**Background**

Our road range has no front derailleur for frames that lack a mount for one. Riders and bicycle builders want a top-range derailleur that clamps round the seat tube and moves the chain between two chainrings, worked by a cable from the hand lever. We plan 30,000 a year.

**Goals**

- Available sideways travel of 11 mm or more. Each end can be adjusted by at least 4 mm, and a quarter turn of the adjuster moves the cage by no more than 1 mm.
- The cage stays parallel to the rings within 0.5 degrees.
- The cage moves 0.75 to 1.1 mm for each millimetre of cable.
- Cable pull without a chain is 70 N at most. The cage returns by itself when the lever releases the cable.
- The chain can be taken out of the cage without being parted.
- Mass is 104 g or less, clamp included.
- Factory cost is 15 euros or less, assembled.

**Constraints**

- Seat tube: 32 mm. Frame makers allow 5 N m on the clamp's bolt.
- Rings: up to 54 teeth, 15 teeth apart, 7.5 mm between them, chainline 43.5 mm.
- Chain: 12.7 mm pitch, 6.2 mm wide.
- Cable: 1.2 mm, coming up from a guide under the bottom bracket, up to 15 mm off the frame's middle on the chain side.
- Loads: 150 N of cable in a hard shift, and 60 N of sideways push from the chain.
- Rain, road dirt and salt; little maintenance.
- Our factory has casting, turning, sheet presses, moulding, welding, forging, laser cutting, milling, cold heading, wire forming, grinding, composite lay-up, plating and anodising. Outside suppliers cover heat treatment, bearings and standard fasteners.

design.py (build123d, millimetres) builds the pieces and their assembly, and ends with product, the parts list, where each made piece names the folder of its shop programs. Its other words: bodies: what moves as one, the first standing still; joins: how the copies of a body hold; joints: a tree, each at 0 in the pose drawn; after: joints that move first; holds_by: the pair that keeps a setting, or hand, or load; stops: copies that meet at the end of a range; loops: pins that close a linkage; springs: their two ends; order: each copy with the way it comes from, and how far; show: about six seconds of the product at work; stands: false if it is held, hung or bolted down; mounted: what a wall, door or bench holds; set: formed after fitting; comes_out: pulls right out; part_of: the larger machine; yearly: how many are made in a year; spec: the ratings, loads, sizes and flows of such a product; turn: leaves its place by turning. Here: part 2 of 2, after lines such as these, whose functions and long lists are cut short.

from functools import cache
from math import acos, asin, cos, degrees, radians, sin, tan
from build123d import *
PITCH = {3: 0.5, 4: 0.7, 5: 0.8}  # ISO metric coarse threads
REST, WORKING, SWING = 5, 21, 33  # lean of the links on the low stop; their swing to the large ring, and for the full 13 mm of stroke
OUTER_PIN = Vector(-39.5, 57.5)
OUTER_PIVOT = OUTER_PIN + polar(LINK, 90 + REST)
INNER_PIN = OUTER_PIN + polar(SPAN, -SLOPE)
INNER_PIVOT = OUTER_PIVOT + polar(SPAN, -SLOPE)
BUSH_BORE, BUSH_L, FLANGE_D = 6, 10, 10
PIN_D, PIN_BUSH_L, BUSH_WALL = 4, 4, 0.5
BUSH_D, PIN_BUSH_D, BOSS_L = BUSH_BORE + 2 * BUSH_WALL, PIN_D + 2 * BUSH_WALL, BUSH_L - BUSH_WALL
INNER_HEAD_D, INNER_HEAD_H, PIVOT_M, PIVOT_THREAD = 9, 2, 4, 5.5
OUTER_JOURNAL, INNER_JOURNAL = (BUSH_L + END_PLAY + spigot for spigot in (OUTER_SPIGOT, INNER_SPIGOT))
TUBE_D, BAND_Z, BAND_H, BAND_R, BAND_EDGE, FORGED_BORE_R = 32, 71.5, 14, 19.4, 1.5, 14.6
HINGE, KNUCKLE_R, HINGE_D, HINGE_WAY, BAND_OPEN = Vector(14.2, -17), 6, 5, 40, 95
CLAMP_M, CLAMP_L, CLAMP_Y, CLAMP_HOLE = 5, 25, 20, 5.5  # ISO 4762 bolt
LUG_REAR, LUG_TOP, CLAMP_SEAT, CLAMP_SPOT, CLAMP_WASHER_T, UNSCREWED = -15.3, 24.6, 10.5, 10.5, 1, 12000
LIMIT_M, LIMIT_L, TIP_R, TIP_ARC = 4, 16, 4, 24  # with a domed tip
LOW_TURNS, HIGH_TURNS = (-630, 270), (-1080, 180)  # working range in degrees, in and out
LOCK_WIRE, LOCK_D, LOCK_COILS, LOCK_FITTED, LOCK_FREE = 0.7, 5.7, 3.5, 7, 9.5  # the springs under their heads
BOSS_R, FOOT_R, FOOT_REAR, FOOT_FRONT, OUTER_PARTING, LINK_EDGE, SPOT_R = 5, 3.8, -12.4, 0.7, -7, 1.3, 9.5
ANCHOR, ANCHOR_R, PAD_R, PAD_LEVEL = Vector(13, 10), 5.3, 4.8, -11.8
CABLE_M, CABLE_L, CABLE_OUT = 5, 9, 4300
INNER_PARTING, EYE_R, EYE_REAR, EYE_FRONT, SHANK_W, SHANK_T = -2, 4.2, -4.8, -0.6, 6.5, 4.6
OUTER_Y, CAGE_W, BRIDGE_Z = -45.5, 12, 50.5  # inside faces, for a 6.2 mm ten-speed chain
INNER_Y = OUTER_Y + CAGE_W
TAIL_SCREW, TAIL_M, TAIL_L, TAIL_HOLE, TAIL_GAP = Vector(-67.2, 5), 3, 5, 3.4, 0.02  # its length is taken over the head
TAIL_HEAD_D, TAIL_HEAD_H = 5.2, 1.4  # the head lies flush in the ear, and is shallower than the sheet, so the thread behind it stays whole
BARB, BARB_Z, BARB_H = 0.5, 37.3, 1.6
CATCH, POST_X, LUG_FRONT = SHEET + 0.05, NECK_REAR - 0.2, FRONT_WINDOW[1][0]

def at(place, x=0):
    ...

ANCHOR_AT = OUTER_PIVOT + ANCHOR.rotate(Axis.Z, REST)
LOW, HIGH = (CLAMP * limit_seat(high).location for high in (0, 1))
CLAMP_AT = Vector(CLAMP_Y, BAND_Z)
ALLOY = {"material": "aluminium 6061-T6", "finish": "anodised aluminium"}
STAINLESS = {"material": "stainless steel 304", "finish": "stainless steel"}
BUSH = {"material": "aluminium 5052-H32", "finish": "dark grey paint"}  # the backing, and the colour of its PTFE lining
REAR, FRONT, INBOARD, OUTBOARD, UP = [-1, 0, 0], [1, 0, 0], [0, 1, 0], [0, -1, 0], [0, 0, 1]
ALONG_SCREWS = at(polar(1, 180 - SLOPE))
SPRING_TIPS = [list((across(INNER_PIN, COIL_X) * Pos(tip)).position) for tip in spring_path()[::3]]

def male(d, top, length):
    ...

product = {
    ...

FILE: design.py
    "pieces": {
        "Body": {"folder": "body", **ALLOY},
        "Band": {"folder": "band", **ALLOY},
        "Outer link": {"folder": "outer_link", **ALLOY},
        "Inner link": {"folder": "inner_link", **ALLOY},
        "Cage": {"folder": "cage", "material": "steel DC01", "finish": "chrome"},
        "Insert": {"folder": "insert", "material": "acetal (POM)", "finish": "#3c3d42 plastic"},
        "Spring sleeve": {"folder": "spring_sleeve", "material": "acetal (POM)", "finish": "black plastic"},
        "Return spring": {"folder": "return_spring", "material": "stainless spring steel 301", "finish": "stainless steel"},
        "Limit spring": {"folder": "limit_spring", "material": "spring steel", "finish": "blackened steel"},  # black zinc flake
        "Pivot screw with thread lock": {"folder": "pivot_screw", **STAINLESS, "threads": [male(PIVOT_M, -OUTER_JOURNAL, PIVOT_THREAD)]},
        "Inner pivot screw with thread lock": {"folder": "inner_pivot_screw", **STAINLESS, "threads": [male(PIVOT_M, -INNER_JOURNAL, PIVOT_THREAD)]},
        "Limit screw": {"folder": "limit_screw", **STAINLESS, "threads": [male(LIMIT_M, 0, LIMIT_L)]},
        "Cable bolt": {"folder": "cable_bolt", **STAINLESS, "threads": [male(CABLE_M, 0, CABLE_L)]},
        "Tail screw with thread lock": {"folder": "tail_screw", **STAINLESS, "threads": [male(TAIL_M, -TAIL_HEAD_H, TAIL_L - TAIL_HEAD_H)]},
        "Cable washer": {"folder": "cable_washer", "material": "steel DC01", "finish": "nickel"},
        "Outer pin": {"folder": "outer_pin", **STAINLESS, "set": True},
        "Inner pin": {"folder": "inner_pin", **STAINLESS, "set": True},
        "Pivot bush": {"bought": f"PTFE-lined flanged plain bearing {BUSH_BORE} x {BUSH_D:g} x {BUSH_L}", **BUSH},
        "Pin bush": {"bought": f"PTFE-lined plain bearing {PIN_D} x {PIN_BUSH_D:g} x {PIN_BUSH_L}", **BUSH},
        "Hinge pin": {"bought": f"grooved pin ISO 8745, {HINGE_D} x {BAND_H}", **STAINLESS},
        "Clamp bolt": {"bought": f"ISO4762 M{CLAMP_M}x{CLAMP_L}", **STAINLESS},
        "Clamp washer": {"bought": f"ISO7089 M{CLAMP_M}", **STAINLESS},
    },

    "bodies": {
        "frame": ["Body-1"],
        "outer link": ["Outer link-1", "Pivot bush-1", "Pin bush-1", "Pin bush-2", "Cable washer-1"],
        "cable bolt": ["Cable bolt-1"],
        "inner link": ["Inner link-1", "Pivot bush-2", "Pin bush-3"],
        "cage": ["Cage-1", "Insert-1", "Tail screw with thread lock-1", "Outer pin-1", "Inner pin-1", "Spring sleeve-1", "Return spring-1"],
        "low screw": ["Limit screw-1"],
        "high screw": ["Limit screw-2"],
        "clamp bolt": ["Clamp bolt-1", "Clamp washer-1"],
        "band": ["Band-1"],
    },
    "joins": [
        ["Hinge pin-1", "Body-1", "press"], ["Pivot bush-1", "Outer link-1", "press"], ["Pivot bush-2", "Inner link-1", "press"],
        ["Pin bush-1", "Outer link-1", "press"], ["Pin bush-2", "Outer link-1", "press"], ["Pin bush-3", "Inner link-1", "press"],
        ["Outer pin-1", "Cage-1", "stake"], ["Inner pin-1", "Cage-1", "stake"], ["Insert-1", "Cage-1", "snap"],
    ],
    "joints": [
        # The range is for the limit screws as they stand; they move its ends from -4 to 11 and from 17 to 35, about 0 to 21 on a bicycle
        {"name": "shift", "type": "hinge", "on": "frame", "moves": "outer link", "at": at(OUTER_PIVOT, OUTER_PARTING), "axis": REAR, "range": [0, SWING]},
        {"name": "foot", "type": "hinge", "on": "outer link", "moves": "cage", "at": at(OUTER_PIN, OUTER_PARTING), "axis": FRONT},
        {"name": "inner pivot", "type": "hinge", "on": "frame", "moves": "inner link", "at": at(INNER_PIVOT), "axis": REAR},
        {"name": "low limit", "type": "screw", "on": "frame", "moves": "low screw", "at": list(LOW.position), "axis": ALONG_SCREWS, "pitch": PITCH[LIMIT_M],
         "range": list(LOW_TURNS), "after": {"shift": SWING / 2}, "holds_by": ["Limit spring-1", "Limit screw-1"]},
        {"name": "high limit", "type": "screw", "on": "frame", "moves": "high screw", "at": list(HIGH.position), "axis": ALONG_SCREWS, "pitch": PITCH[LIMIT_M],
         "range": list(HIGH_TURNS), "holds_by": ["Limit spring-2", "Limit screw-2"]},
        {"name": "cable bolt", "type": "screw", "on": "outer link", "moves": "cable bolt", "at": at(ANCHOR_AT, PAD_LEVEL), "axis": REAR, "pitch": PITCH[CABLE_M],
         "range": [0, CABLE_OUT], "comes_out": True, "holds_by": ["Cable bolt-1", "Cable washer-1"]},  # the washer lifts with it to take the cable
        {"name": "clamp bolt", "type": "screw", "on": "frame", "moves": "clamp bolt", "at": at(CLAMP_AT, CLAMP_SEAT), "axis": FRONT, "pitch": PITCH[CLAMP_M],
         "range": [0, UNSCREWED], "comes_out": True, "holds_by": ["Clamp washer-1", "Band-1"]},
        {"name": "band", "type": "hinge", "on": "frame", "moves": "band", "at": [HINGE.X, HINGE.Y, BAND_Z], "axis": [0, 0, -1],
         "range": [0, BAND_OPEN], "after": {"clamp bolt": UNSCREWED}, "holds_by": "hand"},
    ],
    "loops": [{"between": ["cage", "inner link"], "at": at(INNER_PIN, INNER_PARTING), "axis": FRONT}],
    "stops": [
        {"joint": "shift", "at": 0, "between": ["Inner link-1", "Limit screw-1"]},
        {"joint": "shift", "at": SWING, "between": ["Inner link-1", "Limit screw-2"]},
    ],
    "springs": [
        {"copy": "Return spring-1", "from": ["cage", SPRING_TIPS[0]], "to": ["inner link", SPRING_TIPS[1]]},
        *[{"copy": f"Limit spring-{k}", "from": ["frame", list((seat * Pos(Z=-LOCK_FITTED)).position)], "to": [screw, list(seat.position)]}
          for k, seat, screw in ((1, LOW, "low screw"), (2, HIGH, "high screw"))],
    ],

    "order": [
        # Each bush is pressed in by a stepped mandrel, which sizes its bore to H7 as it is drawn out
        {"group": "outer link", "steps": [{"put": ["Outer link-1"]}, {"put": ["Pivot bush-1", "Pin bush-2"], "from": FRONT, "travel": 12},
                                          {"put": ["Pin bush-1"], "from": REAR, "travel": 10}]},
        {"group": "inner link", "steps": [{"put": ["Inner link-1"]}, {"put": ["Pivot bush-2", "Pin bush-3"], "from": FRONT, "travel": 15}]},
        {"group": "spring", "steps": [{"put": ["Return spring-1"]}, {"put": ["Spring sleeve-1"], "from": REAR, "travel": 20}]},
        {"group": "cage", "steps": [
            {"put": ["Cage-1"]},
            {"put": ["Insert-1"], "turn": {"at": [LUG_FRONT, OUTER_Y, BARB_Z], "axis": UP, "angle": -13}, "path": [[-0.7, 0.15, 0], [0, 2.8, 0], [0, 0, -35]]},
            {"put": ["Tail screw with thread lock-1"], "path": [[0, -5, 0], [0, 0, -15]]},  # wetted with anaerobic lock
            {"put": ["@outer link"], "from": UP, "travel": 20},
            {"put": ["Outer pin-1"], "from": REAR, "travel": 20}]},
        {"put": ["Body-1"]},
        {"put": ["Band-1"], "from": FRONT, "travel": 30},
        {"put": ["Hinge pin-1"], "from": UP, "travel": 20},
        {"put": ["Clamp washer-1"], "from": FRONT, "travel": 20},
        {"put": ["Clamp bolt-1"], "from": FRONT, "travel": 35},
        {"put": ["@inner link"], "from": REAR, "travel": 40},
        {"put": ["Inner pivot screw with thread lock-1"], "from": REAR, "travel": 25},  # both go in at 2 N m, wetted with anaerobic lock on thread and spigot
        {"put": ["@cage"], "from": OUTBOARD, "travel": 40},
        {"put": ["Pivot screw with thread lock-1"], "from": REAR, "travel": 25},
        {"put": ["Limit spring-1", "Limit spring-2"], "from": ALONG_SCREWS, "travel": 15},
        {"put": ["Limit screw-1", "Limit screw-2"], "from": ALONG_SCREWS, "travel": 25},
        # A slave pin from the front holds the link's eye. The slack spring is laid with one leg on the plate and one on the peg, and a toggle
        # press pushes its coil onto the pin's axis, which winds it by PRELOAD; the pin then drives the slave out, and is spin-riveted
        {"put": ["@spring"], "from": INBOARD, "travel": 25},
        {"put": ["Inner pin-1"], "from": REAR, "travel": 30},
        {"put": ["Cable washer-1"], "from": REAR, "travel": 15},
        {"put": ["Cable bolt-1"], "from": REAR, "travel": 15},
    ],
    "spec": {
        "use": "bicycle, outdoor",
        "grams": 104,
        "loads": [{"joint": "shift", "newton_metres": 3.3},  # 150 N of cable against the high stop
                  {"on": "Cage-1", "newtons": 60, "way": INBOARD, "at": [0, INNER_Y, 28]}],  # the chain on the inner plate
    },
    "show": [{"move": {"shift": to}, "seconds": seconds} for to, seconds in ((SWING, 1.8), (0, 1), (SWING, 1.2), (SWING - 6, 0.8), (0, 1.2))],
}
